I'm back from a builder of packing cells who sells complete end-of-line stations from a catalogue. They want a floor-standing, four-axis palletizing arm that picks cases off a conveyor and stacks them on pallets standing all round it. They expect to take 300 a year.

What they need:

- **Load:** 60 kg at the tool face, gripper included. Cases measure up to 600 × 400 mm and are gripped near the middle.
- **Reach:** 2,100 mm from the turning axis to the tool's axis.
- **Level:** the case must hang level everywhere in the working range, and stay level if the power fails.
- **Turning:** half a turn each way.
- **Speed with a light load:** at least 150°/s at the waist, 130°/s at the shoulder, 160°/s at the elbow and 250°/s at the tool.
- **Repeatability:** ±0.3 mm.
- **Mass:** no more than 600 kg, because their fitters set the arm down with a small fork-lift.
- **Stops:** hard stops on the three main axes. They must hold if the control drives into them with everything it has.
- **Surroundings:** cardboard dust and the odd splash, so IP54.
- **Supply:** three-phase 380 V. The control cabinet stands apart, and its leads must unplug at the arm's foot.
- **At the tool:** 24 V signals and compressed air at 6 bar. Nothing may hang loose where a case could catch it.

Two interfaces are fixed. Their plinths have four M20 anchors on a 440 mm square. Their grippers fit an ISO 9409-1-100-6-M8 face.

The cells run two or three shifts. Their fitters change motors and repack bearings themselves, so those jobs must be possible on site with ordinary tools.

# The design

**A level case without a fifth motor**

The case has to stay level even with the power off, and that shapes the whole arm. I could put a motor at the wrist to hold it level. With the tool axis 200 mm ahead of the wrist pivot, 60 kg asks 590 N × 0.2 m = 118 N·m, and the wrist itself adds about 30. A second set of the tool axis's drive gives 146 N·m rated, so it would have nothing left for acceleration. It would also put 8 kg at the end of the arm, and a control fault could tip the case.

I use two parallelograms in series instead. A rear rod, 900 mm between pins, runs from the turret to a bell crank on the elbow axis and keeps the crank from turning. An upper rod, 800 mm between pins, passes that attitude on to the wrist. The reach is then 200 to the shoulder, 900 of lower arm, 800 of forearm and 200 to the tool: 2,100 mm. It is reached with the arm straight and level, the tool face 372 mm above the floor.

A parallelogram has dead centres. The front one has short sides of 305 by 170 mm, so it folds flat when the forearm is raised atan(170/305) = 29°. I let the controller raise it 15°. There the rod's lever is 349 × sin 14° = 85 mm, and the wrist's 150 N·m puts about 1.8 kN in the rod. At 17° a safety switch in the wrist cuts the drives. At 21° a lobe on the forearm lands on a polyurethane pad. I estimate 13 kN in the rod if this happens at full speed. The rod's I-section has about 820 mm², so that is 16 MPa of plain pull. But the crank's eye lies 45 mm beside the rod, which can bend the rod with up to 585 N·m, or about 190 MPa. That needs a load test.

**What each drive has to hold**

Because the wrist only translates, the shoulder feels the load at the wrist pivot and not at the tool: 590 × 1.7 = 1,000 N·m with the arm straight. I estimate 1,300 more for the arm's own weight. A 27 N·m motor through a 118.5:1 cycloidal reducer gives 27 × 118.5 × 0.8 = 2,560 N·m rated and 6,400 peak. The static reserve is about 260 N·m.

That reserve chooses the material of the moving links. A forearm casting of roughly 15 kg in aluminium would gain 25 kg in iron, some 1.2 m from the shoulder. That is 290 N·m, and the reserve is gone. So lower arm, forearm and wrist are A356-T6. The lower arm is a closed box, about 182 by 146 mm at mid-length with 11 mm walls. The full peak torque bends it to about 19 MPa there, corner radii ignored. Its weak place is the elbow end, where the box is scooped open for the crank. The flanks thicken to 34 mm there, and I estimate just under 50 MPa at the waist drive's peak, close to the alloy's fatigue limit.

The elbow needs 590 × 0.8 = 472 N·m for the load and about 230 for forearm and wrist, against 970 rated. Its motor and 81:1 reducer sit on the elbow. A motor down at the shoulder with a push rod would spare the arm 31 kg, but the elbow travels 160°. One rod would work within 10° of both its dead centres, where its lever shrinks to a sixth.

The lower arm stands to one side, so that the forearm can swing past it in the plane of the waist axis. Each reducer's main bearings carry the overhang, and the driven joints need no others.

At the waist, 60 kg at full reach is 60 × 2.1² = 265 kg·m², and the arm adds nearly as much. With 4,900 N·m peak that gives about 10 rad/s², the motor's own inertia left out. At the tool, a 600 × 400 case has 2.6 kg·m². The 146 N·m of a 1 kW motor and a 57:1 reducer bring it to full speed in about 0.1 s.

**Eleven lines through a turning waist**

Power, encoder and signal leads and the air tube all have to cross the waist. A loop outside would be swept round half a turn each way among the cases. I take a hollow reducer and lead everything up a tube of 60 mm bore on the axis. The lines hang free for 1.1 m, so half a turn twists them about 164° per metre.

The motor therefore stands beside the axis and drives through spur gears of 36 and 108 teeth, module 2.5. They go before the reducer. The pair has 0.14 mm of play at a 135 mm radius. Divided by 34.86, that is 0.06 mm at full reach. Behind the reducer it would be 2.2 mm.

Above the turret, seven lines share a 28 mm hose, clamped to each link it passes and led past the joints in wide loops. At the foot, two lever-locked sockets and an air coupling sit on a plate at the rear. The power and encoder plugs on the motors have different threads, so a fitter can't swap them.

**Castings, pins and stops**

At 300 a year, the links suit sand casting: patterns and cores give closed boxes, bosses and brackets in one piece. It asks for draft of mostly 1 to 1.5°, 3 mm of stock on machined faces, and core openings. Base, turret, crank and rods are ductile iron. The first two load no lifting axis, and the others need strength in little room. Where the elbow's screws bear on aluminium they get hard steel plates, and the shoulder's get washers.

Each reducer is centred by its pilot alone. Its dowel stands in a radial slot 0.04 mm wider than itself and 2 mm longer, so pilot and dowel can't fight. Pivot pins are turned and ground from pre-hardened 42CrMo4 and run in pairs of taper roller bearings. The rod ends' caps can be levered out for repacking. Brackets and cover plates are laser-cut steel.

A fixed stop at the waist would cost its own width in travel. A swinging dog gives way 30° to each side, so a peg under the turret gets its full half turn both ways. Peak torque presses the peg with about 4,900 / 0.188 = 26 kN, 28 mm below its seat. In a Ø32 peg with an 11 mm hole that is 230 MPa, which tempered 42CrMo4 carries. Shoulder and elbow meet polyurethane caps on steel posts, each post 56 mm deep in its casting.

**Putting it together**

The cable tube goes into the base, and the waist reducer with its wheel under the turret. The turret is lowered on and bolted from inside the base, through the floor opening. The waist motor drops in from above with its pinion. Then come the shoulder drive, lower arm, forearm, wrist, rods and crank, and last the harness and covers. Each motor comes off with four screws. Grease enters each reducer on one side and leaves on the other.

**Against the brief**

- Load, 60 kg: not met yet. The drives hold it on the static sums above, but the structure falls short and is still to be tested as well. The wrist's fork and horn are the pieces to watch, because the upper rod pulls 177 mm beside the arm's plane. I estimate them at about 0.8 of their fatigue limit, and they need a load test. That is too little margin under a hanging case, and so is the lower arm's at the scoop: both castings must be thickened, which eats into the shoulder's 260 N·m, so its drive must be checked again with their new weights.
- Reach: met, 2,100 mm, but only with the tool face 372 mm above the floor, where shoulder and elbow are both at the end of their travel.
- Level, power on or off: met by the rods' geometry. Play and deflection are to be measured.
- Half a turn each way: met, ±180°.
- Speeds: met with a light load, at 170, 148, 185 and 285°/s. The waist asks most of its motor: 150°/s takes 25 × 34.86 × 3 = 2,615 rpm, and all four motors reach 3,000. The controller slows the axes as load and reach grow.
- Repeatability: to be tested.
- Two or three shifts: not shown. The life of the reducers, bearings and flexing leads must be worked out from the cells' loads and hours before release.
- Mass: met as drawn, about 535 kg against 600. The thicker castings, absorbers, stronger stops and fork pockets must share the 65 kg left, so the sum must be done again with them. The turret has threaded pads for fork pockets, but the pockets themselves aren't drawn yet and must come with the arm.
- Stops against full drive torque: the waist's peg holds by the sum above; its dog and the stops of shoulder and elbow are to be tested. None of them takes a crash at full speed. The loaded arm then carries about 2 kJ at the waist, and I trust that stop with some 500 J. The brief asks for it, so all three axes need absorbers sized for full speed with the drive still pushing, and stronger stops to carry them, because braking the arm takes more force than holding it. Both must be placed so that the half turn each way and the full reach remain. Until then, a cell that relies on an axis limit needs a safety-rated soft limit or a stop of its own.
- IP54: seals, O-rings and squeezed foam are in place; to be tested.
- 380 V: met. The motors' ratings add up to 11.9 kW, but they seldom all run at full power together, so the supply must be sized on the real cycle.
- Signals and air at the tool, leads that unplug at the foot: met. The hose is clamped on every link it passes, but its loops at the elbow and wrist are free, so whether a case can catch them is to be tested.
- Anchors and tool face: met. The anchors stand on a 440 mm square, and the tool face has the threads, recess, locating hole and Ø125 rim of ISO 9409-1-100-6-M8. With a rim of Ø122, like the reducer's case, grippers could centre only in the recess. A 5 mm zero pointer on a flat 58 mm from the axis would stand out past even the Ø125 rim. So the pointer is 4 mm thick on a flat at 56 mm, and its corners lie 0.4 mm inside the rim. Flat and grease plug leave the 8 mm of rim next to the face whole.
- Service on site: not met yet, for want of a way to hold the arm. The arm must be propped before the shoulder's or the elbow's motor comes off, because the brakes sit in the motors. It must therefore come with locking pins for these joints, and a prop for other poses, that hold it with the gripper on. The prop must also hold the wrist when a rod or the crank comes off, because nothing else then keeps it from swinging down. The pivots' covers come off with a lever or four screws; taking a rod end or the crank apart also needs a hook spanner for the lock nut.

Two limits remain mine to explain to the buyer. Shoulder and elbow can't use their full travel independently, because the controller limits their sum. And when lowered past 110°, the forearm would meet the wrist's bridge at about 114° with no cushion. That could break the wrist and drop the case, so this end needs a switch and a pad like the raised end's. With 20 mm of pad some 75 mm from the pivot, that may cost about 15°, and with it some reach close to the arm.

The model below has none of these five changes yet: the thicker castings, the absorbers with their stronger stops, the fork pockets, the pins and prop that hold the arm, and the switch and pad for the lowered forearm. All five hold up its release, because someone could get hurt.

design.py (build123d, millimetres) builds the pieces and their assembly, and ends with product, the parts list, where each made piece names the folder of its shop programs. Its other words: bodies: what moves as one, the first standing still; joins: how the copies of a body hold; joints: a tree, each at 0 in the pose drawn; stops: copies that meet at the end of a range; loops: pins that close a linkage; couples: gears, screws, belts and cables; followers: pushed along until they touch; cables: drawn only; order: each copy with the way it comes from, and how far; show: about six seconds of the product at work; stands: false if it is held, hung or bolted down; mounted: what a wall, door or bench holds; pushed: stays until it is moved on; yearly: how many are made in a year; spec: the ratings, loads, sizes and flows of such a product; drives: what moves each axis; tools: tool points with their payload; unit: two parts of one bought reducer or screw. Part 1 of 5:

FILE: design.py
"""Four-axis palletizing robot: 60 kg at 2100 mm.

The arm points along -x. The links are drawn as they lie in the mould: X as in the robot, Y up, Z to the near side.
Each casting is its outer form, less its cored rooms, less the table of its machined features.
"""
import math
from functools import cache
from typing import NamedTuple

from build123d import *


# ---------------------------------------------------------------- axes
SHOULDER_X, SHOULDER_Z = -200, 540
LOWER_ARM, FOREARM, WRIST_REACH, FLANGE_DROP = 900, 800, 200, 168
ELBOW_Z = SHOULDER_Z + LOWER_ARM
WRIST_X = SHOULDER_X - FOREARM
FLANGE_X = WRIST_X - WRIST_REACH
FRONT_PIN, REAR_PIN = (-305, 170), (305, 165)  # the short sides of the two parallelograms
HORN_FACE, EYE_W, EYE_GAP, EYE_R = 154, 44, 1, 35  # horn and bracket, rods and crank lie side by side
ROD_MID = HORN_FACE + EYE_GAP + EYE_W / 2
CRANK_MID = ROD_MID + EYE_GAP + EYE_W

# ---------------------------------------------------------------- shop sizes
STOCK, DRAFT, LEAD, SLIP = 3, 1.5, 0.6, 0.04
PITCH = {3: 0.5, 4: 0.7, 5: 0.8, 6: 1, 8: 1.25, 10: 1.5, 12: 1.75, 16: 2}
CLEAR = {3: 3.4, 4: 4.5, 5: 5.5, 6: 6.6, 8: 9, 10: 11, 12: 13.5, 16: 17.5}
HEAD = {3: (5.5, 2.5), 4: (7, 3), 5: (8.5, 4), 6: (10, 5), 8: (13, 6), 10: (16, 8), 12: (18, 10), 16: (24, 14)}  # ISO 4762: head, key
CORD, GROOVE_W, GROOVE_DEPTH = 2, 3, 1.6  # O-rings
SLOT_TRAVEL = 2  # a dowel's slot is so much longer than it is wide
PX, NX, PY, NY, PZ, NZ = (1, 0, 0), (-1, 0, 0), (0, 1, 0), (0, -1, 0), (0, 0, 1), (0, 0, -1)


def polar(r, angle, centre=(0, 0)):
    return centre[0] + r * math.cos(math.radians(angle)), centre[1] + r * math.sin(math.radians(angle))


def ring(r, count, first=0, centre=(0, 0)):
    return [polar(r, first + 360 * k / count, centre) for k in range(count)]


# ---------------------------------------------------------------- bought drives
class Reducer(NamedTuple):
    """A two-stage cycloidal reducer. Depths run back from the carrier's output face."""
    name: str
    kg: float
    ratio: float
    flange_d: float
    body_d: float
    spigot_d: float
    length: float
    case: tuple  # depths of the case's two ends
    flange: tuple  # depths of its flange's two faces
    case_screws: tuple  # circle's radius, count, thread
    output_screws: tuple  # (radius, angles from the middle of each of three groups, thread)
    dowel: tuple  # radius, diameter
    crank_r: float
    sun_r: float
    bore_r: float
    hollow: bool = False
    jacks: tuple = ()  # angles of the pairs of jacking holes in its flange

    def outputs(self, m=None):
        return [(*polar(r, group + a), size) for r, angles, size in self.output_screws if m in (None, size) for group in (90, 210, 330) for a in angles]

    def dowel_at(self):
        return polar(self.dowel[0], 30)


RV1 = Reducer("hollow cycloidal reducer of size RV-200C, 34.86:1, 1960 N m", 56, 34.86, 347, 284, 245, 118, (10, 116), (18, 106), (160, 8, 12), ((98, (-18, 0, 18), 16),), (108, 10), 80, 50, 44, True)
RV2 = Reducer("cycloidal reducer of size RV-320E, 118.5:1, 3136 N m", 44, 118.5, 325, 284, 245, 125, (15, 115), (57, 95), (152, 16, 12), ((85, (-10.5, 10.5), 16), (111, (-32.5, -19.5, -6.5, 6.5, 19.5, 32.5), 10)), (108, 10), 56, 14, 31, jacks=(11.25, 56.25))
RV3 = Reducer("cycloidal reducer of size RV-110E, 81:1, 1078 N m", 17.4, 81, 244, 203, 170, 92, (12, 90), (47, 72), (113, 12, 12), ((70, (-16, 0, 16), 12), (50, (0,), 12)), (75, 6), 40, 12, 22, jacks=(165,))
RV4 = Reducer("cycloidal reducer of size RV-20E, 57:1, 167 N m", 4.7, 57, 145, 122, 105, 65, (8, 62), (30, 50), (66.5, 16, 6), ((40, (-14, 14), 8),), (46.5, 4), 25, 8, 12)


class Motor(NamedTuple):
    """A housed servo motor. Depths run back from its flange; the sockets point along +X."""
    name: str
    kg: float
    frame: float
    pilot: tuple  # diameter, height
    screws: tuple  # circle's radius, thread, tapped depth
    flange: float
    body: float
    cap: tuple  # diameter, length
    fins: int
    shaft: tuple  # diameter, length, thread in its end
    key: tuple  # DIN 6885: width, height, length
    sockets: tuple  # power, encoder: (depth, distance of the mouth from the axis)
    plugs: tuple  # their threads, which differ so that the leads can't be swapped
    seal: tuple = ()  # a lip seal in its pilot, where its shaft stands in grease: the lip's free bore, outside, width


BIG = Motor("AC servo motor 180, 4.3 kW 27 N m 380 V 16 A, 1500 rpm rated and 3000 at most, 24 V brake, 23-bit absolute encoder, PTC thermal protector, oil-tight shaft", 26, 180, (114.3, 4), (100, 12, 20), 18, 275, (104, 55), 48, (35, 79, 8), (10, 8, 56), ((211, 141), (303, 84)), (28, 25), (38.5, 52, 5))
MID = Motor("AC servo motor 130, 2.3 kW 15 N m 380 V 9 A, 1500 rpm rated and 3000 at most, 24 V brake, 23-bit absolute encoder, PTC thermal protector", 14, 130, (110, 5), (72.5, 8, 19), 14, 200, (90, 42), 36, (22, 57, 6), (6, 6, 40), ((105, 100), (221, 70)), (28, 25))
SMALL = Motor("AC servo motor 80, 1 kW 3.2 N m 380 V 3 A, 3000 rpm rated, 24 V brake, 23-bit absolute encoder, PTC thermal protector", 3.3, 80, (70, 3), (45, 6, 15), 8, 112, (76, 26), 0, (19, 35, 5), (6, 6, 22), ((92, 49), (124, 49)), (15, 12))

# ---------------------------------------------------------------- joints
WAIST_SEAT = 152  # the base carries the waist reducer's carrier here
TURRET_FOOT = WAIST_SEAT + RV1.flange[1]
MODULE, WHEEL_TEETH, PINION_TEETH, BACKLASH = 2.5, 108, 36, 0.07
WAIST_MOTOR_ANGLE, WAIST_MOTOR_SEAT = 70, 364
WAIST_MOTOR = polar(MODULE * (WHEEL_TEETH + PINION_TEETH) / 2, WAIST_MOTOR_ANGLE)
WHEEL_Z, WHEEL_W, WHEEL_HUB, WHEEL_BORE, WHEEL_SCREWS = 280, 22, 26, 90, ring(55, 6)
WHEEL_BEARING, TUBE_SEAL = (90, 115, 13), (70, 90, 8)  # 61818
TUBE_D, TUBE_BORE, TUBE_FLANGE, TUBE_TOP, TUBE_SCREWS = 70, 60, (100, 8), 334, ring(42, 4, 45)
SHOULDER_OUT, SHOULDER_MOTOR_SEAT = RV2.flange[1], -73  # near-side distances of the carrier's face and the motor's flange
ELBOW_OUT, ELBOW_MOTOR_SEAT = 102, -55
WRIST_OUT, WRIST_MOTOR_SEAT = -141, -35  # heights over the wrist pivot
INPUT_SEAL = {RV2: (55, 72, 8), RV3: (40, 55, 8), RV4: (30, 42, 7)}
# A lip seal comes in each reducer's case, and its lip is stretched over the carrier: the lip's free bore, outside, width
OUTPUT_SEAL = {RV1: (242, 265, 8), RV2: (242, 265, 8), RV3: (168, 185, 5), RV4: (103.5, 114, 4)}
SEAL_DEPTH = 12  # from the motor's flange to its seal
ROD_BEARING, ROD_SEAL, ROD_NUT = (25, 42, 12), (30, 37, 4), (20, 1, 32, 6)  # 32905, nut KM4
MAIN_BEARING, MAIN_SEAL, MAIN_NUT = (35, 55, 14), (42, 62, 7), (30, 1.5, 45, 7)  # 32907, nut KM6
CUP_W = {ROD_BEARING: 9, MAIN_BEARING: 11.5}  # ISO 355: the outer ring is narrower than the bearing
CIRCLIP, CIRCLIP_GROOVE = (1.75, 4.1, 5.9), (44.5, 1.85)  # DIN 472 for a bore of 42: thickness, width, lugs; its groove
ROD_LOCK, MAIN_LOCK = (26, 36, 1, 4, 8.5), (38, 49, 1.25, 5, 12.5)  # DIN 5406 MB4, MB6: ring, tabs, thickness, the tongue's width and distance from the axis
ROD_WASHER = (20, 28, 1)  # DIN 988, between the small nut and its bearing
ROD_SHANK, ROD_COLLAR, PIN_SEAT, PIN_WASHER = (22, 29), 7, 30, (10.5, 28, 4)  # the hardened washer is DIN 6340
CRANK_BOSS, CRANK_COLLAR, CRANK_SLEEVE, CRANK_HUB = 160, 16, 34, (162, 245)
CRANK_FLANGE, CRANK_SPIGOT, CRANK_SCREWS, CRANK_SINK = (78, 15), (35, 12), ring(29.5, 6), 8.5  # the crank pin's foot
CAP_D, CAP_T, CAP_SCREWS = 86, 5, ring(37.5, 4, 45)
CUP_DEPTH, SHIM = 7, (45, 55, 0.5)  # from a cap's seat to the bearing under it; DIN 988, chosen to preload the pair
CAP_RING, TUBE_RING, MOTOR_RING = 62, 70, 124  # bores of the O-rings that lie in faces
TIP_HALF, TIP_BORE, FORK_IN, FORK_OUT = 28, 36, 29, 57
# With the forearm raised 17 degrees a lobe on its tip covers the wrist's switch; at 21 it lands on a buffer in the fork, which keeps the wrist from its rod's dead centre at 29
PITCH_TRIP, PITCH_STOP, SWITCH_R = 17, 21, 72
PAD, PAD_EDGE, PAD_STUD, PITCH_PAD_R = (30, 20), 1, (8, 12), 97  # the stud buffers of the wrist and the waist: diameter and height, edge, thread and its length; distance from the wrist's pivot
BUFFER_D, BUFFER_L, BUFFER_EYE, BUFFER_BOSS, DOG_HALF, DOG_GAP = 36, 40, 24, 25, 18, 3.5
# The steel post inside a buffer, and the boss round its deep seat, bear the drive's peak torque and the load's weight together
SHOULDER_POST, ELBOW_POST, POST_SEAT, POST_L, POST_SCREW = 28, 20, 56, 38, (8, 100)  # diameters; length in the seat and out of it
SHOULDER_STOP, ELBOW_STOP = (186, 70), (143, 58.5)  # the buffers' distance from the axis, and their seats' height
# Each of the first three axes is zeroed with a ground pin that passes through a reamed hole in one link into another in the next
ZERO_PIN, ZERO_DEPTH, WAIST_ZERO, SHOULDER_ZERO, ELBOW_ZERO, ZERO_LUG = 10, 12, (227, 48), 197, 146, 12
CLAMP_HOLES, HOSE_D, SHEET, BEND_R = 27, 28, 4, 4
GUARD_BORE, GUARD_SEAT, GUARD_FLANGE, GUARD_SPIGOT, GUARD_R, GUARD_SCREWS = 50, 62, (96, 8), 16, 7, ring(40, 4)  # the bush at the foot of the waist's cable way
COLLAR_D, COLLAR_FLANGE, COLLAR_H, INSERT, INSERT_SQUEEZE = 80, (88, 2), 26, (56, 14), 1.2  # the collar that caps it and turns with the turret, and its rubber insert
TUBE_LEADS = {"J1 power": (13, 13, 10), "J1 encoder": (6, 20, -3), "J2 power": (13, -4, 16), "J2 encoder": (6, -17, 10), "J3 power": (9, -10, -2), "J4 power": (7, -1, -11),
              "J3 encoder": (6, -12, -13), "J4 encoder": (6, 10, -13), "tool": (6, -1, -20), "switch": (4, -1, 4), "air": (8, 7, -3)}  # diameter, and place in that way


# ---------------------------------------------------------------- machined features
class Facing(NamedTuple):
    """An open round face. enter: the side on which the cutter has room."""
    at: tuple
    way: tuple
    d: float
    cored: float = 0
    enter: tuple = PX


class Recess(NamedTuple):
    """A round recess with a flat floor, from `above` over its mouth; a fit has a lead-in."""
    at: tuple
    way: tuple
    d: float
    depth: float
    cored: float = 0
    above: float = 0
    fit: bool = False


class Groove(NamedTuple):
    """Takes an O-ring of this bore in a face."""
    at: tuple
    way: tuple
    bore: float


class Undercut(NamedTuple):
    """Widens a bore from at onward; a fit is open at its far side, and has its lead-in there."""
    at: tuple
    way: tuple
    d: float
    width: float
    bore: float
    fit: bool = False


class Slot(NamedTuple):
    """Takes a reducer's dowel. It fits the dowel across and points at the pilot, so that the pilot alone centres and the dowel alone clocks."""
    at: tuple
    way: tuple
    dowel: float
    depth: float
    pilot: tuple = (0, 0)

    def width(self):
        return self.dowel + SLIP

    def plane(self):
        return Plane(self.at, x_dir=Vector(*self.at[:2]) - Vector(*self.pilot), z_dir=self.way)


class Drilling(NamedTuple):
    at: tuple
    way: tuple
    d: float
    depth: float
    above: float = 0
    reamed: bool = False
    flat: bool = False
    sunk: float = 0
    jig: bool = False  # in a jig the reamer goes as deep as the drill

    def pilot(self):
        return round(self.d - (0.2 if self.d <= 13 else 0.5) * self.reamed, 2)

    def drill_depth(self):
        return self.depth + (self.reamed and not self.jig)


class Tapping(NamedTuple):
    at: tuple
    way: tuple
    m: float
    depth: float
    above: float = 0
    fine: float = 0
    drilled: float = 0
    sunk: float = 0

    def pitch(self):
        return self.fine or PITCH[self.m]

    def core(self):
        return round(self.m - self.pitch() + 0.001, 1)

    def drill_depth(self):
        return self.drilled or self.depth + 3 * self.pitch()


def point_of(d):
    """Length of a 118 degree drill's point."""
    return d / 2 / math.tan(math.radians(59))


def turned(profile, plane=Plane.XY):
    """A body of revolution about the plane's normal, from (diameter, z) corners."""
    with BuildPart() as body:
        with BuildSketch(Plane.XZ):
            with BuildLine():
                Polyline([(d / 2, z) for d, z in profile], close=True)
            make_face()
        revolve(axis=Axis.Z)
    return body.part.solid().moved(plane.location)


def cylinder(d, z0, z1, at=(0, 0), plane=Plane.XY):
    return Solid.make_cylinder(d / 2, abs(z1 - z0), Plane((*at, min(z0, z1)))).moved(plane.location)


def block(x0, x1, y0, y1, z0, z1):
    return Solid.make_box(x1 - x0, y1 - y0, z1 - z0, Plane((x0, y0, z0)))


def cutter(f):
    """What a machined feature takes away."""
    if isinstance(f, Groove):
        small, large = f.bore + CORD - GROOVE_W, f.bore + CORD + GROOVE_W
        return turned([(small, 0), (large, 0), (large, GROOVE_DEPTH), (small, GROOVE_DEPTH)], Plane(f.at, z_dir=f.way))
    if isinstance(f, Slot):
        with BuildPart() as slot:
            for grow, depth, taper in ((0, f.depth, 0), (LEAD, LEAD, 45)):
                with BuildSketch(f.plane()):
                    SlotCenterToCenter(SLOT_TRAVEL, f.width() + 2 * grow)
                extrude(amount=depth, taper=taper)
        return slot.part
    if isinstance(f, Facing):
        side = [(f.d, -STOCK - 2), (f.d, 0)]
    elif isinstance(f, Recess):
        mouth = [(f.d + 2 * LEAD, 0), (f.d, LEAD)] if f.fit else [(f.d, -f.above)]
        side = [*mouth, (f.d, f.depth)]
    elif isinstance(f, Undercut):
        side = [(f.d, 0), *([(f.d, f.width - LEAD), (f.d + 2 * LEAD, f.width)] if f.fit else [(f.d, f.width)])]
    elif isinstance(f, Drilling):
        mouth = [(f.sunk, 0), (f.d, (f.sunk - f.d) / 2)] if f.sunk else [(f.d, -f.above)]
        pilot = [(f.pilot(), f.depth), (f.pilot(), f.drill_depth())] * (f.drill_depth() > f.depth)
        side = [*mouth, (f.d, f.depth), *pilot, *([] if f.flat else [(0, f.drill_depth() + point_of(f.pilot()))])]
    else:
        mouth = [(f.sunk, 0), (f.m, (f.sunk - f.m) / 2)] if f.sunk else [(f.m, -f.above)]
        side = [*mouth, (f.m, f.depth), (f.core(), f.depth), (f.core(), f.drill_depth()), (0, f.drill_depth() + point_of(f.core()))]
    inner = max(getattr(f, "cored", 0) - 2, 0) if isinstance(f, Facing) or isinstance(f, Recess) and not f.depth else 0
    floor = [(inner, side[-1][1])] if side[-1][0] else []
    return turned([(inner, side[0][1]), *side, *floor], Plane(f.at, z_dir=f.way))


def machined(blank, features):
    """The blank with its faces, recesses and holes cut."""
    with BuildPart() as piece:
        add(blank)
        for f in features:
            if isinstance(f, (Facing, Recess, Groove, Undercut, Slot)):
                add(cutter(f), mode=Mode.SUBTRACT)
        for kind in (Drilling, Tapping):
            if holes := [cutter(f) for f in features if isinstance(f, kind)]:
                add(holes, mode=Mode.SUBTRACT)
    return piece.part


# ---------------------------------------------------------------- cast forms
def outline(corners, grow=0):
    """A face through corners (x, y, radius), counter-clockwise, grown all round."""
    spots, edges, marks = [Vector(x, y) for x, y, _ in corners], [], []
    for k, (_, _, r) in enumerate(corners):
        here = spots[k]
        come, go = (here - spots[k - 1]).normalized(), (spots[(k + 1) % len(spots)] - here).normalized()
        turn = math.atan2(come.cross(go).Z, come.dot(go))
        right_in, right_out, run = Vector(come.Y, -come.X), Vector(go.Y, -go.X), r * math.tan(abs(turn) / 2)
        middle = (right_in + right_out).normalized()
        if r:
            signed = math.copysign(r, turn)
            centre = here - come * run - right_in * signed
            marks.append([centre + way * (signed + grow) for way in (right_in, middle, right_out)])
        else:
            marks.append([here + middle * (grow / math.cos(turn / 2))])
    for mark, following in zip(marks, marks[1:] + marks[:1]):
        if len(mark) == 3:
            edges.append(Edge.make_three_point_arc(*mark))
        if (following[0] - mark[-1]).length > 1e-5:
            edges.append(Edge.make_line(mark[-1], following[0]))
    return Face(Wire(edges))


def oblong(x0, x1, y0, y1, r):
    return [(x0, y0, r), (x1, y0, r), (x1, y1, r), (x0, y1, r)]


def prism(corners, z0, z1, grow=0):
    return Solid.extrude(outline(corners, grow).moved(Pos(0, 0, z0)), (0, 0, z1 - z0))


def drafted(corners, start, end, edge=0, draft=DRAFT, grow=0):
    """The outline at height start, drawn in by the draft up or down to end, where its edge is rounded."""
    with BuildPart() as form:
        with BuildSketch():
            add(outline(corners, grow))
        extrude(amount=abs(end - start), taper=draft)
        if edge:
            fillet(form.faces().sort_by(Axis.Z)[-1].edges(), edge)
    solid = form.part.solid()
    return (solid if end > start else solid.mirror(Plane.XY)).moved(Pos(0, 0, start))


def slab(corners, z0, parting, z1, edge=0, draft=DRAFT):
    """Drafted both ways from the parting."""
    return drafted(corners, parting, z1, edge, draft).fuse(drafted(corners, parting, z0, edge, draft))


def window(corners, z0, parting, z1, draft=DRAFT):
    """An opening that is narrowest at the parting."""
    return [drafted(corners, z, parting, 0, draft, abs(z - parting) * math.tan(math.radians(draft))) for z in (z0, z1)]


def barrel(r, z0, parting, z1, at=(0, 0), edge=2, draft=DRAFT):
    """A round boss, widest at the parting."""
    slope = math.tan(math.radians(draft))
    side = [(r - (parting - z0) * slope, z0, edge)] * (z0 < parting) + [(r, parting, 0)] + [(r - (z1 - parting) * slope, z1, edge)] * (z1 > parting)
    return swept_round([(0, z0, 0), *side, (0, z1, 0)], Plane((*at, 0)))


def swept_round(corners, plane=Plane.XY):
    """A body of revolution from corners (radius, z, corner radius)."""
    with BuildPart() as body:
        with BuildSketch(Plane.XZ):
            add(outline(corners))
        revolve(axis=Axis.Z)
    return body.part.solid().moved(plane.location)


def upright(x=0, z=0):
    """In a link's frame: the plane of the robot's plan, with its normal up."""
    return Plane((x, 0, z), x_dir=PX, z_dir=PY)


def girder(planes, rows, parting):
    """A smooth body through sections (across from, to, far face, near face, far radius, near radius), drafted from the parting."""
    slope, wires = math.tan(math.radians(DRAFT)), []
    for plane, (a, b, far, near, far_r, near_r) in zip(planes, rows):
        low, high = (parting - far) * slope, (near - parting) * slope
        corners = [(a + low, far, far_r), (b - low, far, far_r), (b, parting, 0), (b - high, near, near_r), (a + high, near, near_r), (a, parting, 0)]
        wires.append(outline(corners).outer_wire().moved(plane.location))
    return Solid.make_loft(wires)


def cored(outer, rooms):
    with BuildPart() as casting:
        add(outer)
        for room in rooms:
            add(room, mode=Mode.SUBTRACT)
    return casting.part


def pin_seat(x, y, face, back, behind=STOCK):
    """Takes a rod pin's shank from the near side. The pin's collar and the washer of its screw clamp the whole seat between them."""
    return [Facing((x, y, face), NZ, 2 * EYE_R + 8, enter=PY if back else PX), Recess((x, y, face), NZ, ROD_SHANK[0], PIN_SEAT + 0.5, fit=True),
            Drilling((x, y, face - EYE_W), PZ, PIN_WASHER[1] + 2, EYE_W - PIN_SEAT, above=behind, flat=True)]


def bearing_eye(x, y):
    """The bore of a rod end: two taper roller bearings back to back on a circlip, and from behind a seal against a shoulder."""
    floor = ROD_COLLAR - EYE_GAP - EYE_W / 2
    return [Recess((x, y, EYE_W / 2), NZ, ROD_BEARING[1], EYE_W / 2 - floor, fit=True), Recess((x, y, floor), NZ, ROD_SEAL[1] - 3, ROD_COLLAR - EYE_GAP - ROD_SEAL[2] + 0.5),
            Undercut((x, y, floor + ROD_BEARING[2] + CIRCLIP_GROOVE[1]), NZ, *CIRCLIP_GROOVE, ROD_BEARING[1]), Recess((x, y, -EYE_W / 2), PZ, ROD_SEAL[1], ROD_SEAL[2], fit=True)]


def motor_seat(motor, at, way, across, depth):
    """Pilot bore and four tapped holes; across: a side of the flange."""
    plane = Plane(at, x_dir=across, z_dir=way)
    return [Recess(at, way, motor.pilot[0], motor.pilot[1] + 2, cored=depth, fit=True),
            *[Tapping(tuple(plane.from_local_coords(p)), way, *motor.screws[1:]) for p in ring(motor.screws[0], 4, 45)]]


def seal_seat(reducer, motor, at, way):
    mouth = Vector(at) + Vector(way) * (motor.pilot[1] + 2)
    _, outside, width = INPUT_SEAL[reducer]
    return Recess(tuple(mouth), way, outside, SEAL_DEPTH + width - motor.pilot[1] - 2, cored=INPUT_SEAL[reducer][0] + 4, fit=True)


def plug_seat(at, way, drilled, above=1, tapped=10):
    """A port for a DIN 908 screw plug, with its spot face."""
    floor = tuple(Vector(at) + Vector(way) * 3)
    return [Drilling(at, way, 16, 3, above=above, flat=True), Tapping(floor, way, 10, tapped, fine=1, drilled=drilled)]


def buffer_boss(stop, angle, rim, flank, z0, z1):
    """A boss on a rim of this radius. From z0 to z1 its flanks run into the rim, at `flank` degrees to its middle line; over z1 it is round, on a blend."""
    (r, top), foot, wide = stop, rim - 24, BUFFER_BOSS + 2
    apex = r + wide / math.sin(math.radians(flank))
    half = (apex - foot) * math.tan(math.radians(flank))
    with BuildPart() as boss:
        add(slab([(foot, -half, 5), (apex, 0, wide), (foot, half, 5)], z0, 0, top + STOCK, 2, 1))
        add(swept_round([(0, z0 - 1, 0), (120, z0 - 1, 0), (120, z1, 0), (BUFFER_BOSS, z1, top - z1), (BUFFER_BOSS - 0.4, top + STOCK + 1, 0), (0, top + STOCK + 1, 0)], Plane((r, 0, 0))), mode=Mode.INTERSECT)
    return boss.part.moved(Rot(0, 0, angle))


def buffer_seat(at, post):
    """Takes a buffer's post, which its screw draws down onto the floor."""
    return [Recess(at, NZ, 2 * BUFFER_BOSS + 2, 0, above=STOCK + 1), Recess(at, NZ, post, POST_SEAT, fit=True), Tapping((*at[:2], at[2] - POST_SEAT), NZ, POST_SCREW[0], 18)]


def zero_hole(at, way, depth=ZERO_DEPTH, above=0, jig=False):
    return Drilling(at, way, ZERO_PIN, depth, above=above, reamed=True, sunk=ZERO_PIN + 2 * LEAD, jig=jig)


def clamp_holes(at, way, across):
    return [Tapping(tuple(Vector(at) + Vector(across) * s * CLAMP_HOLES), way, 6, 12) for s in (-1, 1)]


# ---------------------------------------------------------------- base
FOOT, FOOT_R, FOOT_PAD, FOOT_Z, FOOT_TOP, ANCHOR = 280, 60, 130, 10, 33, 220
BASE_SHOULDER, BASE_TOP, BASE_ROOF, ROOF_CORE = 144, 160, 124, GUARD_SEAT - 2 * STOCK
BOX_REAR, BOX_HALF, BOX_TOP, BOX_WALL, BOX_RIM, BOX_BLEND = 384, 143, 201, 11, 22, 14
BOX_MID = (FOOT_Z + BOX_TOP) / 2
BOX_PLAN = [(150, -49, 14), (266, -BOX_HALF, 24), (BOX_REAR + 30, -BOX_HALF, 14), (BOX_REAR + 30, BOX_HALF, 14), (266, BOX_HALF, 24), (150, 49, 14)]
BOX_OPENING = (2 * (BOX_HALF - BOX_RIM - 3), BOX_TOP - FOOT_Z - 2 * BOX_RIM)
PLATE_SCREWS = [(y, z) for y in (-128, 0, 128) for z in (-83, 0, 83) if y or z]  # about the box's middle
DOG_X, DOG_Z, DOG_T, DOG_SWING = 272, 212, 30, 30
DOG_NOSE, DOG_HUB, DOG_TAIL = (77, 9), 26, (63, 15)  # length and half width; the nose is slim and swings little, so that the peg always meets its flank
DOG_PAD_X = 46  # a stud buffer on each flank of the tail
DOG_BORE, DOG_SEAT, DOG_BOSS, BASE_EARTH_Z = 32, 45, (36, 144), 164  # pin, depth of its seat; half width and foot of the boss inside
STOP_SIZE, STOP_TOP, STOP_DRAFT, STOP_SLAB = (38, 40), 243, 1, (212, 324, 108, 174)  # under the bosses the roof is thicker: x from and to, half width, foot
DRAIN_Z, DRAIN_R, RAMPS = 139, 100, (135, 225)
ANCHOR_SEAT, ANCHOR_SPOT, ANCHOR_HOLE = 30, 48, 22
DRAIN_FACE, DRAIN_HALF, DRAIN_CUTTER = -RV1.body_d / 2 - 2.5, 12, 12  # the milled face that the drain plug's ring seals on
FLOOR_OPENING, FLOOR_COVER_R, FLOOR_SCREWS = 196, 214, ring(205, 8, 22.5)
CORNERS = [(sx, sy) for sx in (-1, 1) for sy in (-1, 1)]


def waist_point(x, y):
    """A point of the waist reducer, whose output face looks down, in the robot's plan."""
    return y, x


@cache
def base_outer():
    with BuildPart() as form:
        add(drafted(oblong(-FOOT, FOOT, -FOOT, FOOT, FOOT_R), FOOT_Z, FOOT_TOP, 4, 2))
        pad = [(FOOT - FOOT_PAD, FOOT - FOOT_PAD, 20), (FOOT, FOOT - FOOT_PAD, 6), (FOOT, FOOT, FOOT_R), (FOOT - FOOT_PAD, FOOT, 6)]
        with PolarLocations(0, 4):
            add(drafted(pad, FOOT_Z, -STOCK, 0, 2))
        # connector box, with room for the drum at its front
        box = drafted(BOX_PLAN, FOOT_Z, BOX_TOP, 5, 1) & block(0, BOX_REAR, -FOOT, FOOT, 0, STOP_TOP)
        with BuildPart(mode=Mode.PRIVATE) as skirt:  # blends the box into the foot
            add([box, block(0, 2 * BOX_REAR, -FOOT, FOOT, FOOT_TOP - 4, FOOT_TOP)])
            fillet([e for e in skirt.edges().filter_by_position(Axis.Z, FOOT_TOP - 0.1, FOOT_TOP + 0.1) if 160 < e.center().X < BOX_REAR - 1 and abs(e.center().Y) < BOX_HALF + 1], BOX_BLEND)
        add(skirt.part & drafted(oblong(160, FOOT - 6, -BOX_HALF - 2 * BOX_BLEND, BOX_HALF + 2 * BOX_BLEND, 0), FOOT_TOP - 2, FOOT_TOP + BOX_BLEND + 2, 0, 15))
        add(box - swept_round([(0, BASE_SHOULDER - 1, 0), (194, BASE_SHOULDER - 1, 6), (222, BOX_TOP + 6, 0), (0, BOX_TOP + 6, 0)]))
        # flared column
        add(swept_round([(0, FOOT_Z, 0), (223, FOOT_Z, 0), (221, 45, 6), (180, 78, 100), (176, BASE_SHOULDER, 8), (143, BASE_SHOULDER, 3), (142, BASE_TOP + STOCK, 0), (0, BASE_TOP + STOCK, 0)]))
        # ramps to the two front feet, each with a well for its anchor
        side = prism([(140, 20, 0), (380, 20, 0), (380, FOOT_TOP + 1, 0), (310, 41, 350), (140, 112, 0)], -120, 120).moved(Rot(90, 0, 0))
        ramp = (side & drafted([(140, -106, 10), (361, -48, 54), (361, 48, 54), (140, 106, 10)], FOOT_TOP - 2, 120, 0, 8))
        for angle in RAMPS:
            add(ramp.moved(Rot(0, 0, angle)))
            add(drafted(oblong(243, 358, -45, 45, 45), 100, FOOT_TOP + 1, 3, 2).moved(Rot(0, 0, angle)), mode=Mode.SUBTRACT)
        # pad of the stop dog and its two bosses
        add(barrel(DOG_BOSS[0], BOX_TOP - 6, BOX_TOP - 6, DOG_Z + STOCK, (DOG_X, 0)))
        face = DOG_TAIL[1] + PAD[1] - (DOG_Z + (DOG_T - PAD[0]) / 2 + PAD_EDGE - BOX_TOP + 6) * math.tan(math.radians(STOP_DRAFT))
        for s in (-1, 1):
            plan = oblong(DOG_PAD_X - STOP_SIZE[0] / 2, DOG_PAD_X + STOP_SIZE[0] / 2, *sorted((s * face, s * (face + STOP_SIZE[1]))), 5)
            add(drafted(plan, BOX_TOP - 6, STOP_TOP, 3, STOP_DRAFT).moved(Pos(DOG_X, 0) * Rot(0, 0, s * DOG_SWING)))
        # notch for the grease drain, and the boss of its plug
        add(drafted(oblong(-20, 20, -200, -RV1.body_d / 2 - 1.5, 4), BASE_TOP, DRAIN_Z, 0, 2), mode=Mode.SUBTRACT)
        add(cylinder(38, -DRAIN_FACE, 200, (0, DRAIN_Z + 2), Plane.XZ), mode=Mode.SUBTRACT)
        add(drafted(oblong(-DRAIN_HALF - 2, DRAIN_HALF + 2, DRAIN_FACE - STOCK, DRAIN_FACE + 12, 3), DRAIN_Z - 19, DRAIN_Z + DRAIN_HALF + 2, 2))
        add(barrel(RV1.spigot_d / 2 - STOCK + 1, WAIST_SEAT + STOCK, BASE_TOP + STOCK + 1, BASE_TOP + STOCK + 1, edge=1, draft=5), mode=Mode.SUBTRACT)
    return form.part


@cache
def base_rooms():
    with BuildPart() as room:
        add(swept_round([(0, 0, 0), (FLOOR_OPENING, 0, 0), (FLOOR_OPENING, 44, 20), (166, 74, 60), (162, BASE_ROOF - STOCK, 14), (0, BASE_ROOF - STOCK, 0)]))
        hollow = prism([(130, 30, 0), (228, 30, 8), (228, 60, 12), (130, 101, 0)], -62, 62).moved(Rot(90, 0, 0))
        add([hollow.moved(Rot(0, 0, angle)) for angle in RAMPS])
        inside = prism(BOX_PLAN, FOOT_Z + BOX_WALL, BOX_TOP - BOX_WALL, -BOX_WALL - 2) & block(0, BOX_REAR - BOX_RIM, -FOOT, FOOT, 0, BOX_TOP)
        add(inside - turned([(0, BASE_ROOF - 6), (392, BASE_ROOF - 6), (472, BOX_TOP), (0, BOX_TOP)]))
        add(block(140, 190, -46, 46, FOOT_Z + BOX_WALL + 1, BASE_ROOF - 6))
        half, foot = DOG_BOSS
        add([prism(oblong(DOG_X - half, DOG_X + half, -half, half, 14), foot, BOX_TOP), prism(oblong(-26, 26, -200, -126, 12), DRAIN_Z - 28, BASE_ROOF)], mode=Mode.SUBTRACT)
        x0, x1, half, foot = STOP_SLAB
        add(prism(oblong(x0, x1, -half, half, 14), foot, BOX_TOP), mode=Mode.SUBTRACT)
        with BuildSketch(Plane.YZ.offset(BOX_REAR - BOX_RIM - 5)):
            with Locations((0, BOX_MID)):
                RectangleRounded(*BOX_OPENING, 12)
        extrude(amount=BOX_RIM + 10)
        add(cylinder(ROOF_CORE, BASE_ROOF - 10, WAIST_SEAT + STOCK + 1))
    return [room.part]


BASE_FEATURES = [
    *[Facing((sx * (FOOT - FOOT_PAD / 2), sy * (FOOT - FOOT_PAD / 2), 0), PZ, 190, enter=(sx, 0, 0)) for sx, sy in CORNERS],
    *[Drilling((*waist_point(x, y), BASE_ROOF), PZ, 27, 0, above=STOCK + 1, flat=True) for x, y, _ in RV1.outputs()],
    Recess((0, 0, BASE_ROOF), PZ, GUARD_FLANGE[0] + 6, 0, ROOF_CORE, STOCK + 1),
    *[Tapping((x, y, BASE_ROOF), PZ, 5, 10) for x, y in GUARD_SCREWS],
    Recess((0, 0, BASE_ROOF), PZ, GUARD_SEAT, WAIST_SEAT - TUBE_FLANGE[1] - BASE_ROOF + 0.5, ROOF_CORE, fit=True),
    Facing((0, 0, BASE_TOP), NZ, RV1.body_d + 8, RV1.spigot_d - 10, NX),
    Recess((0, 0, WAIST_SEAT), NZ, RV1.spigot_d - 2, 0, ROOF_CORE, BASE_TOP - WAIST_SEAT),
    Recess((0, 0, BASE_TOP), NZ, RV1.spigot_d, BASE_TOP - WAIST_SEAT, RV1.spigot_d - 3, fit=True),
    Recess((0, 0, WAIST_SEAT), NZ, *TUBE_FLANGE, ROOF_CORE, fit=True),
    Groove((0, 0, WAIST_SEAT - TUBE_FLANGE[1]), NZ, TUBE_RING),
    Recess((DOG_X, 0, DOG_Z), NZ, 2 * DOG_BOSS[0] + 2, 0, above=STOCK + 1),
    Recess((DOG_X, 0, DOG_Z), NZ, DOG_BORE, DOG_SEAT, fit=True),
    Tapping((DOG_X, 0, DOG_Z - DOG_SEAT), NZ, 8, 12),
    Tapping((DOG_X + DOG_BOSS[0], 0, BASE_EARTH_Z), NX, 6, 12),
    zero_hole((*WAIST_ZERO, BOX_TOP), NZ, above=1),
    *[Recess((sx * ANCHOR, sy * ANCHOR, ANCHOR_SEAT), NZ, ANCHOR_SPOT, 0, above=6) for sx, sy in CORNERS],
    *[Drilling((sx * ANCHOR, sy * ANCHOR, 0), PZ, ANCHOR_HOLE, FOOT_TOP + 2) for sx, sy in CORNERS],  # M20 floor anchors
    *[Drilling((*waist_point(x, y), WAIST_SEAT), NZ, CLEAR[m], WAIST_SEAT - BASE_ROOF + 1) for x, y, m in RV1.outputs()],
    *[Tapping((x, y, WAIST_SEAT - TUBE_FLANGE[1]), NZ, 4, 10) for x, y in TUBE_SCREWS],
    Slot((*waist_point(*RV1.dowel_at()), WAIST_SEAT), NZ, RV1.dowel[1], 14),
    Drilling((0, -DRAIN_R, WAIST_SEAT), NZ, 8, WAIST_SEAT - DRAIN_Z),
    Tapping((0, DRAIN_FACE, DRAIN_Z), PY, 16, 16, fine=1.5, drilled=3.5 - DRAIN_FACE - DRAIN_R),
    *[Tapping((BOX_REAR, y, BOX_MID + z), NX, 5, 14) for y, z in PLATE_SCREWS],
    *[Tapping((x, y, FOOT_Z), PZ, 5, 14) for x, y in FLOOR_SCREWS],
]


def make_base():
    with BuildPart() as piece:
        add(machined(cored(base_outer(), base_rooms()), BASE_FEATURES))
        with BuildSketch(Plane.XY.offset(DRAIN_Z - DRAIN_HALF)):
            with Locations((0, DRAIN_FACE)):
                RectangleRounded(2 * DRAIN_HALF + DRAIN_CUTTER, DRAIN_CUTTER + STOCK + 1, DRAIN_CUTTER / 2, align=(Align.CENTER, Align.MAX))
        extrude(amount=BASE_TOP - DRAIN_Z + DRAIN_HALF, mode=Mode.SUBTRACT)
    return piece.part


# ---------------------------------------------------------------- turret
RING_R, BROW_R, RING_NEAR, RING_FAR, WALL_FAR, RING_BORE = 183, 192, 60, -68, -36, 332
DECK_R, DECK, DECK_HUB_R, WINDOW_SILL, DECK_BLEND = 245, (298, 320), 178, 332, 6
PEG_X, PEG_D, PEG_L, PEG_SEAT, PEG_BOSS = -217, 32, 40, 56, [(-260, 0, 26), (-156, -78, 4), (-156, 78, 4)]
LUG_X, LUG_W, LUG_FACE, LUG_Y, LUG_HOLES = 105, 40, 250, (274, 340), (287, 327)
BRACKET_EYE = (SHOULDER_X + REAR_PIN[0], SHOULDER_Z + REAR_PIN[1])
SHOULDER = (SHOULDER_X, SHOULDER_Z)
SHOULDER_STOP_ANGLES = (193, 42)
SHOULDER_BUFFERS = [polar(SHOULDER_STOP[0], a, SHOULDER) for a in SHOULDER_STOP_ANGLES]
SHOULDER_ZERO_AT = (*polar(SHOULDER_ZERO, 90, SHOULDER), SHOULDER_STOP[1])
CHIN = 42  # slope under the ring, from upright
CHEEK_FOOT = 304
CHIN_TOP = SHOULDER_Z + RING_R - BROW_R * (1 + math.tan(math.radians(CHIN / 2)))
CHEEK_FRONT = [(SHOULDER_X + RING_R, SHOULDER_Z + RING_R, RING_R), (SHOULDER_X - BROW_R, SHOULDER_Z + RING_R, BROW_R), (SHOULDER_X - BROW_R, CHIN_TOP, BROW_R),
               (SHOULDER_X - BROW_R + (CHIN_TOP - CHEEK_FOOT) * math.tan(math.radians(CHIN)), CHEEK_FOOT, 10)]
REAR_WALL = [(231, CHEEK_FOOT, 10), (229, 413, 110), (84, 530, 20)]
BIG_WINDOW = [(-33, WINDOW_SILL, 8), (128, WINDOW_SILL, 22), (128, 372, 20), (3, 497, 10), (-33, 462, 20)]
SMALL_WINDOW = [(-174, 326, 10), (-79, 326, 8), (-79, 381, 15), (-174, 343, 6)]
FAR_POCKETS = [([(148, 338, 10), (210, 338, 10), (209, 404, 90), (77, 510, 10), (18, 510, 8), (148, 380, 40)], WALL_FAR, 36),
               ([(-258, 328, 8), (-188, 328, 8), (-188, 358, 8), (-300, 382, 8)], RING_FAR, 30),
               ([(-100, 392, 7), (-45, 382, 7), (-45, 448, 7)], RING_FAR, 25)]  # plan, from, to
BRACKET_SEAM = 122  # where its core meets the mould at the eye
BRACKET_ROWS = [(500, 22, 86, 26, 44, RING_NEAR - 0.5), (592, 46, 113, 34, 44, RING_NEAR + 1), (650, 66, 130, 92, 106, 120), (672, 70, 131, 101, BRACKET_SEAM, 129),
                (705, 77, 133, 114, BRACKET_SEAM, 142)]  # height, x from and to, far face, seam, near face
TURRET_CLAMP = (32, 330, 125)
TURRET_CLIPS = [((161, 91), 25), ((-95, 98), 150)]  # in the robot's plan: the screw of the clip on the leads of J1 and of J2, and their heading
GEAR_ROOF = WHEEL_Z + WHEEL_HUB
TUBE_SEAL_Z = GEAR_ROOF + WHEEL_BEARING[2] + 1
COLLAR_Z, COLLAR_BOSS = TUBE_SEAL_Z + TUBE_SEAL[2], WINDOW_SILL + 3
WAIST_MOTOR_AT = (WAIST_MOTOR[0], WAIST_MOTOR_SEAT, -WAIST_MOTOR[1])


def cove(z, y, r, x0, x1):
    """Fills the corner between a floor at y and a wall at z, which looks toward +Z."""
    with BuildPart() as blend:
        with BuildSketch(Plane.YZ.offset(x0)):
            add(outline([(y - 1, z - 1, 0), (y + r, z - 1, 0), (y + r, z, 0), (y, z, r), (y, z + r, 0), (y - 1, z + r, 0)]))
        extrude(amount=x1 - x0)
    return blend.part


def bracket_section(y, x0, x1, far, seam, near):
    """Drafted both ways from the seam."""
    low, high = [abs(z - seam) * math.tan(math.radians(DRAFT)) for z in (far, near)]
    corners = [(x0 + low, far, 6), (x1 - low, far, 6), (x1, seam, 0), (x1 - high, near, 6), (x0 + high, near, 6), (x0, seam, 0)]
    return outline(corners).outer_wire().moved(Plane.XZ.offset(-y).location)


@cache
def turret_outer():
    with BuildPart() as form:
        # cheek with the shoulder ring, and the rear wall
        add(drafted([*CHEEK_FRONT, *REAR_WALL, (SHOULDER_X + RING_R, 530, 9)], 0, RING_NEAR, 5, 1))
        add(drafted([*CHEEK_FRONT, (SHOULDER_X + RING_R, CHEEK_FOOT, 10)], 0, RING_FAR, 6, 1))
        add(drafted([(-60, CHEEK_FOOT, 10), *REAR_WALL, (-60, 530, 10)], 0, WALL_FAR, 5, 1))
        for opening in (BIG_WINDOW, SMALL_WINDOW):
            add(window(opening, RING_FAR - 2, 0, RING_NEAR + 2, 1), mode=Mode.SUBTRACT)
        add(swept_round([(140, RING_FAR - 1, 0), (170, RING_FAR - 1, 0), (168, -44, 6), (142, -44, 6)], Plane((*SHOULDER, 0))), mode=Mode.SUBTRACT)
        for angle in SHOULDER_STOP_ANGLES:
            add(buffer_boss(SHOULDER_STOP, angle, RING_R, 45, -20, RING_NEAR - 0.5).moved(Pos(*SHOULDER)))
        add(slab(oblong(SHOULDER_X - ZERO_LUG, SHOULDER_X + ZERO_LUG, SHOULDER_Z + RING_R - 9, SHOULDER_ZERO_AT[1] + ZERO_LUG, 8), -6, 0, SHOULDER_STOP[1], 2))
        frame = BIG.frame / 2 + 4
        add(drafted(oblong(SHOULDER_X - frame, SHOULDER_X + frame, SHOULDER_Z - frame, SHOULDER_Z + frame, 20), RING_FAR + 2, SHOULDER_MOTOR_SEAT - STOCK, 0, 10))
        # bracket of the rear rod
        add(Solid.make_loft([bracket_section(*row) for row in BRACKET_ROWS], ruled=True))
        add(barrel(EYE_R + 0.5, HORN_FACE - EYE_W, BRACKET_SEAM + 0.5, HORN_FACE + STOCK, BRACKET_EYE, 3))
        # deck, with the hub that sits on the waist reducer
        foot = TURRET_FOOT - STOCK
        add(swept_round([(0, foot, 0), (DECK_HUB_R - 2, foot, 0), (DECK_HUB_R, DECK[0], 12), (DECK_R - 1, DECK[0], 4), (DECK_R, DECK[1], 5), (72, DECK[1], 6), (66, COLLAR_BOSS, 3), (0, COLLAR_BOSS, 0)], upright()))
        add(drafted(PEG_BOSS, DECK[0] + 3, foot, 0, 1, 0.5).moved(upright().location))
        add(cove(RING_NEAR, DECK[1], DECK_BLEND, -DECK_R + 12, DECK_R - 22))  # blends the cheek into the deck
        add(slab([(-200, -138, 6), (-200, 138, 6), (-266, 70, 60), (-266, -70, 60)], DECK[0] + 0.5, 312, DECK[1] + 4, 4).moved(upright().location))  # nose under the ring
        for sx, sz in CORNERS:  # fork-lift pads
            with BuildSketch(Plane((sx * LUG_X, 0, 0), x_dir=(0, 0, sz), z_dir=(-sz, 0, 0))):
                add(outline([(135, LUG_Y[0], 0), (LUG_FACE, LUG_Y[0], 2), (LUG_FACE, LUG_Y[1], 2), (222, LUG_Y[1], 10), (150, DECK[1] - 3, 0), (135, DECK[1] - 3, 0)]))
            extrude(amount=LUG_W / 2, both=True)
        add(block(TURRET_CLAMP[0] - 38, TURRET_CLAMP[0] + 38, DECK[1] - 2, TURRET_CLAMP[1], TURRET_CLAMP[2] - 13, TURRET_CLAMP[2] + 13))
        for at, _ in TURRET_CLIPS:
            add(cylinder(22, DECK[1] - 2, TURRET_CLAMP[1], at, upright()))
        # gear case and flange of the waist motor
        seat = upright(WAIST_MOTOR[0], -WAIST_MOTOR[1])
        add(swept_round([(0, TURRET_FOOT + 3, 0), (68, TURRET_FOOT + 3, 6), (68, WAIST_MOTOR_SEAT - 20, 0), (0, WAIST_MOTOR_SEAT - 20, 0)], seat))
        half = BIG.frame / 2
        add(prism(oblong(-half, half, -half, half, 20), WAIST_MOTOR_SEAT - 24, WAIST_MOTOR_SEAT + STOCK).moved(seat.location * Rot(0, 0, WAIST_MOTOR_ANGLE)))
    return form.part


@cache
def turret_rooms():
    rear = SHOULDER_OUT - RV2.case[1]
    shoulder = turned([(0, RING_NEAR + 18), (RING_BORE, RING_NEAR + 18), (RING_BORE, STOCK), (RV2.body_d - 2 * STOCK, STOCK), (RV2.body_d - 2 * STOCK, rear - 6), (256, -40),
                       (INPUT_SEAL[RV2][0] + 5, -40), (INPUT_SEAL[RV2][0] + 5, SHOULDER_MOTOR_SEAT - 6), (0, SHOULDER_MOTOR_SEAT - 6)], Plane((*SHOULDER, 0)))
    wheel = turned([(0, TURRET_FOOT - 6), (RV1.body_d - 2 * STOCK, TURRET_FOOT - 6), (RV1.body_d - 2 * STOCK, TURRET_FOOT + 12), (RV1.body_d + 2, TURRET_FOOT + 16), (RV1.body_d + 2, GEAR_ROOF - 2), (RV1.body_d - 6, GEAR_ROOF + 1),
                    (TUBE_D + 6, GEAR_ROOF + 1), (TUBE_D + 6, COLLAR_BOSS - 0.5), (COLLAR_D + 6, COLLAR_BOSS - 0.5), (COLLAR_D + 6, COLLAR_Z + COLLAR_H + 4), (0, COLLAR_Z + COLLAR_H + 4)], upright())
    pinion = cylinder(104, TURRET_FOOT + 14, WAIST_MOTOR_SEAT + 6, plane=upright(WAIST_MOTOR[0], -WAIST_MOTOR[1]))
    return [shoulder, wheel.fuse(pinion), *[drafted(plan, face - 1, floor, 3) for plan, face, floor in FAR_POCKETS]]

TURRET_FEATURES = [
    Facing((0, TURRET_FOOT, 0), PY, 2 * DECK_HUB_R + 4, RV1.body_d - 10),
    Facing((PEG_X + 26, TURRET_FOOT, 0), PY, 156, enter=NX),
    Recess((0, TURRET_FOOT, 0), PY, RV1.body_d, 15, RV1.body_d - 2 * STOCK, fit=True),
    Recess((0, GEAR_ROOF + 1, 0), PY, WHEEL_BEARING[1], WHEEL_BEARING[2] - 1, TUBE_D + 6, fit=True),
    Recess((0, GEAR_ROOF + WHEEL_BEARING[2], 0), PY, WHEEL_BEARING[1] - 9, 1, TUBE_D + 6),
    Recess((0, TUBE_SEAL_Z, 0), PY, TUBE_SEAL[1], TUBE_SEAL[2] + COLLAR_FLANGE[1], TUBE_D + 6, fit=True),
    Recess((0, COLLAR_Z + COLLAR_FLANGE[1], 0), PY, COLLAR_D, COLLAR_BOSS - COLLAR_Z, TUBE_D + 6, fit=True),
    Recess((PEG_X, TURRET_FOOT, 0), PY, PEG_D, PEG_SEAT, fit=True),
    Tapping((PEG_X, TURRET_FOOT + PEG_SEAT, 0), PY, 10, 20, drilled=23),
    zero_hole((WAIST_ZERO[0], DECK[0], -WAIST_ZERO[1]), PY, DECK[1] - DECK[0] + 2, 1),
    *[Tapping((x, TURRET_FOOT, z), PY, 12, 25) for x, z in ring(*RV1.case_screws[:2])],
    Recess((*SHOULDER, 0), NZ, RING_BORE - 2, 0, RV2.body_d - 2 * STOCK, STOCK + 1),
    Recess((*SHOULDER, 0), NZ, RV2.body_d, 22, RV2.body_d - 2 * STOCK, fit=True),
    *[Tapping((x, y, 0), NZ, 12, 25) for x, y in ring(*RV2.case_screws[:2], centre=SHOULDER)],
    *[f for at in SHOULDER_BUFFERS for f in buffer_seat((*at, SHOULDER_STOP[1]), SHOULDER_POST)],
    zero_hole(SHOULDER_ZERO_AT, NZ, SHOULDER_STOP[1] + 8, 1),
    *[Tapping((*polar(176, a, SHOULDER), RING_NEAR), NZ, 6, 10, sunk=7) for a in (242, 248, 254)],  # for the user's cam or switch
    *pin_seat(*BRACKET_EYE, HORN_FACE, True),
    Recess((*SHOULDER, SHOULDER_MOTOR_SEAT), PZ, 256, 0, 60, STOCK + 1),
    *motor_seat(BIG, (*SHOULDER, SHOULDER_MOTOR_SEAT), PZ, PX, 60),
    seal_seat(RV2, BIG, (*SHOULDER, SHOULDER_MOTOR_SEAT), PZ),
    *plug_seat((SHOULDER_X, SHOULDER_Z + 112, RING_FAR), PZ, 26, 6),
    Recess(WAIST_MOTOR_AT, NY, 244, 0, 104, STOCK + 1),
    *motor_seat(BIG, WAIST_MOTOR_AT, NY, (*polar(1, WAIST_MOTOR_ANGLE)[:1], 0, -polar(1, WAIST_MOTOR_ANGLE)[1]), 104),
    Groove(WAIST_MOTOR_AT, NY, MOTOR_RING),
    *plug_seat((-60, DECK[1], 112), NY, 15, tapped=13),
    *clamp_holes(TURRET_CLAMP, NY, PX),
    *[Tapping((x, TURRET_CLAMP[1], -y), NY, 6, 12) for (x, y), _ in TURRET_CLIPS],
    *[Tapping((sx * LUG_X, y, sz * LUG_FACE), (0, 0, -sz), 12, 20, sunk=13) for sx, sz in CORNERS for y in LUG_HOLES],
]


def make_turret():
    return machined(cored(turret_outer(), turret_rooms()), TURRET_FEATURES)


# ---------------------------------------------------------------- lower arm
ARM_PARTING, ARM_FAR, ARM_WALL, HUB_R, HUB_FAR, HUB_FLOOR, HUB_RECESS = 150, 120, 11, 144, 82, 136, 134
TOP_R, TOP_FAR, TOP_FLOOR, TOP_RIM = 104, 92, 142, 157
RIB_T, RIB_BLEND, SCREW_POCKET = 10, 14, (28, 6)
HUB_WASHERS = {16: (17, 30, 3), 10: (10.5, 20, 2)}  # ISO 7089, 300 HV: with the elbow's screw plates they spread the heads' pressure on the aluminium
PIN_BOSS = CRANK_BOSS - CRANK_FLANGE[1]
SHOULDER_DOG = (147, 210, SHOULDER_STOP[1] + DOG_GAP)  # from and to, seen from its axis; height of its end
ELBOW_DOG = (127, 162, ELBOW_STOP[1] + DOG_GAP)
ARM_ROWS = [(0, 136, 288), (110, 122, 285), (220, 109, 279), (330, 98, 272), (440, 91, 266), (550, 88, 262), (660, 89, 260), (770, 92, 260), (880, 98, 260)]  # height, half width, near face
SCOOP_WALLS = {660: 16, 770: 34, 880: 24}  # at these heights the flanks thicken, because the open scoop carries all the side load
SCOOP_MOUTH = [(-54, 794, 0), (54, 794, 0), (82, 864, 0), (-82, 864, 0)]
SCOOP_BACK = (690, 810, 102, 76)  # the far wall swells up to the elbow's hub: heights from and to, its depth there, half width
ARM_CLAMP, ARM_BRACKET, BRACKET_HOLES = (0, 188, 282), (0, 648, 261), 16
ELBOW = (0, LOWER_ARM)
HUB_SLANT = [(-160, 170, 0), (190, 304, 0), (190, 320, 0), (-160, 320, 0)]


def elbow_point(x, y):
    """A point of the elbow reducer on the lower arm: one group of its screws points down."""
    return -x, LOWER_ARM - y


def arm_girder(wall):
    planes = [Plane((0, y, 0), x_dir=PX, z_dir=NY) for y, _, _ in ARM_ROWS]
    halves = [half - (wall and SCOOP_WALLS.get(y, wall)) for y, half, _ in ARM_ROWS]
    return girder(planes, [(-half, half, ARM_FAR + wall, near - wall, 20 - wall, 48 - wall) for half, (*_, near) in zip(halves, ARM_ROWS)], ARM_PARTING)


@cache
def lower_arm_outer():
    with BuildPart() as form:
        add(arm_girder(0))
        add(barrel(HUB_R, HUB_FAR - STOCK, ARM_PARTING, 300, draft=1))
        add(barrel(TOP_R, TOP_FAR - STOCK, ARM_PARTING, 170, ELBOW, draft=1))
        start, end, depth, half = SCOOP_BACK
        with BuildSketch(Plane.YZ):
            add(outline([(start, ARM_FAR + 1, 0), (end, depth, 60), (LOWER_ARM, depth, 0), (LOWER_ARM, ARM_FAR + 1, 0)]))
        swell = extrude(amount=half + 2, both=True, mode=Mode.PRIVATE)
        add(swell & drafted(oblong(-half, half, start - 20, LOWER_ARM - 40, 6), ARM_FAR + 2, depth - 2, 0, 10))
        # the hub is cut on a slant, and the elbow end is scooped out for the bell crank
        with BuildSketch(Plane.YZ):
            add(outline(HUB_SLANT))
            add(outline([(730, 274, 0), (858, TOP_RIM, 90), (1020, TOP_RIM, 0), (1020, 274, 0)]))
        extrude(amount=160, both=True, mode=Mode.SUBTRACT)
        # dogs that meet the buffers over their whole length, each with a web to its hub
        for place, (inner, outer, end), r, far in ((Location(), SHOULDER_DOG, HUB_R, HUB_FAR), (Pos(*ELBOW) * Rot(0, 0, 180), ELBOW_DOG, TOP_R, TOP_FAR)):
            add(drafted(oblong(-DOG_HALF, DOG_HALF, inner, outer, 4), ARM_FAR + 2, end - STOCK, 2, 1).moved(place))
            add(drafted(oblong(2 - DOG_HALF, DOG_HALF - 2, r - 12, inner + 8, 4), ARM_FAR + 2, far + 3, 2, 1).moved(place))
        # pads for the hose
        add(drafted(oblong(-38, 38, ARM_CLAMP[1] - 12, ARM_CLAMP[1] + 12, 11), ARM_CLAMP[2] - 8, ARM_CLAMP[2] + 2, 0, 5))
        add(drafted(oblong(-28, 28, ARM_BRACKET[1] - 14, ARM_BRACKET[1] + 16, 6), ARM_BRACKET[2] - 8, ARM_BRACKET[2] + 2, 0, 5))
        for at, reducer, far, out in (((0, 0), RV2, HUB_FAR, SHOULDER_OUT), (ELBOW, RV3, TOP_FAR, ELBOW_OUT)):
            add(barrel(reducer.spigot_d / 2 - STOCK + 1, far - STOCK - 1, far - STOCK - 1, out - STOCK, at, 1, 5), mode=Mode.SUBTRACT)
    return form.part


@cache
def lower_arm_rooms():
    with BuildPart() as hub:
        add(barrel(HUB_RECESS + 1, HUB_FLOOR, 310, 310, edge=5, draft=1))
        with BuildSketch(Plane.XY.offset(HUB_FLOOR - 1)) as ribs:  # ring and three ribs between the screws
            Circle(58)
            with PolarLocations(95, 3, 30):
                Rectangle(90, RIB_T)
            fillet([v for v in ribs.vertices() if abs(v.Y) > 1 and abs(math.hypot(v.X, v.Y) - 58) < 0.01], RIB_BLEND)
            Circle(49, mode=Mode.SUBTRACT)
        extrude(amount=13, mode=Mode.SUBTRACT)
    with BuildPart() as room:
        add(arm_girder(ARM_WALL) & block(-150, 150, 60, 870, TOP_FLOOR - 20, 300))
        extrude(outline(HUB_SLANT, ARM_WALL).moved(Plane.YZ.location), amount=160, both=True, mode=Mode.SUBTRACT)
        add(cylinder(2 * HUB_RECESS + 6, ARM_FAR, HUB_FLOOR + 14), mode=Mode.SUBTRACT)
        add(block(-RIB_T / 2, RIB_T / 2, 130, LOWER_ARM - TOP_R + 6, ARM_FAR, TOP_FLOOR - 1), mode=Mode.SUBTRACT)  # spine
        add(prism(SCOOP_MOUTH, TOP_FLOOR - 1, 230))
        add(block(-TOP_R, TOP_R, SCOOP_MOUTH[0][1] - 2, LOWER_ARM, ARM_FAR, TOP_FLOOR + 0.5), mode=Mode.SUBTRACT)  # the hub's floor runs on to a step
        for x in (-CLAMP_HOLES, CLAMP_HOLES):
            add(cylinder(18, ARM_CLAMP[2] - 22, 300, (x, ARM_CLAMP[1])), mode=Mode.SUBTRACT)
        for x in (-BRACKET_HOLES, BRACKET_HOLES):
            add(cylinder(18, ARM_BRACKET[2] - 22, 300, (x, ARM_BRACKET[1])), mode=Mode.SUBTRACT)
        add(hub.part)
        add(swept_round([(0, TOP_FLOOR, 0), (TOP_R - 11, TOP_FLOOR, 3), (TOP_R - 10, 200, 0), (0, 200, 0)], Plane((*ELBOW, 0))))
        add(barrel(CRANK_FLANGE[0] / 2 + 1, TOP_FLOOR - 1, TOP_FLOOR - 1, PIN_BOSS + STOCK, ELBOW, 1), mode=Mode.SUBTRACT)
    return [room.part]


HUB_SEAT, TOP_SEAT = HUB_FLOOR - 3, TOP_FLOOR - SCREW_POCKET[1]
DOG_ENDS = [(0, sum(SHOULDER_DOG[:2]) / 2, SHOULDER_DOG[2]), (0, LOWER_ARM - sum(ELBOW_DOG[:2]) / 2, ELBOW_DOG[2])]
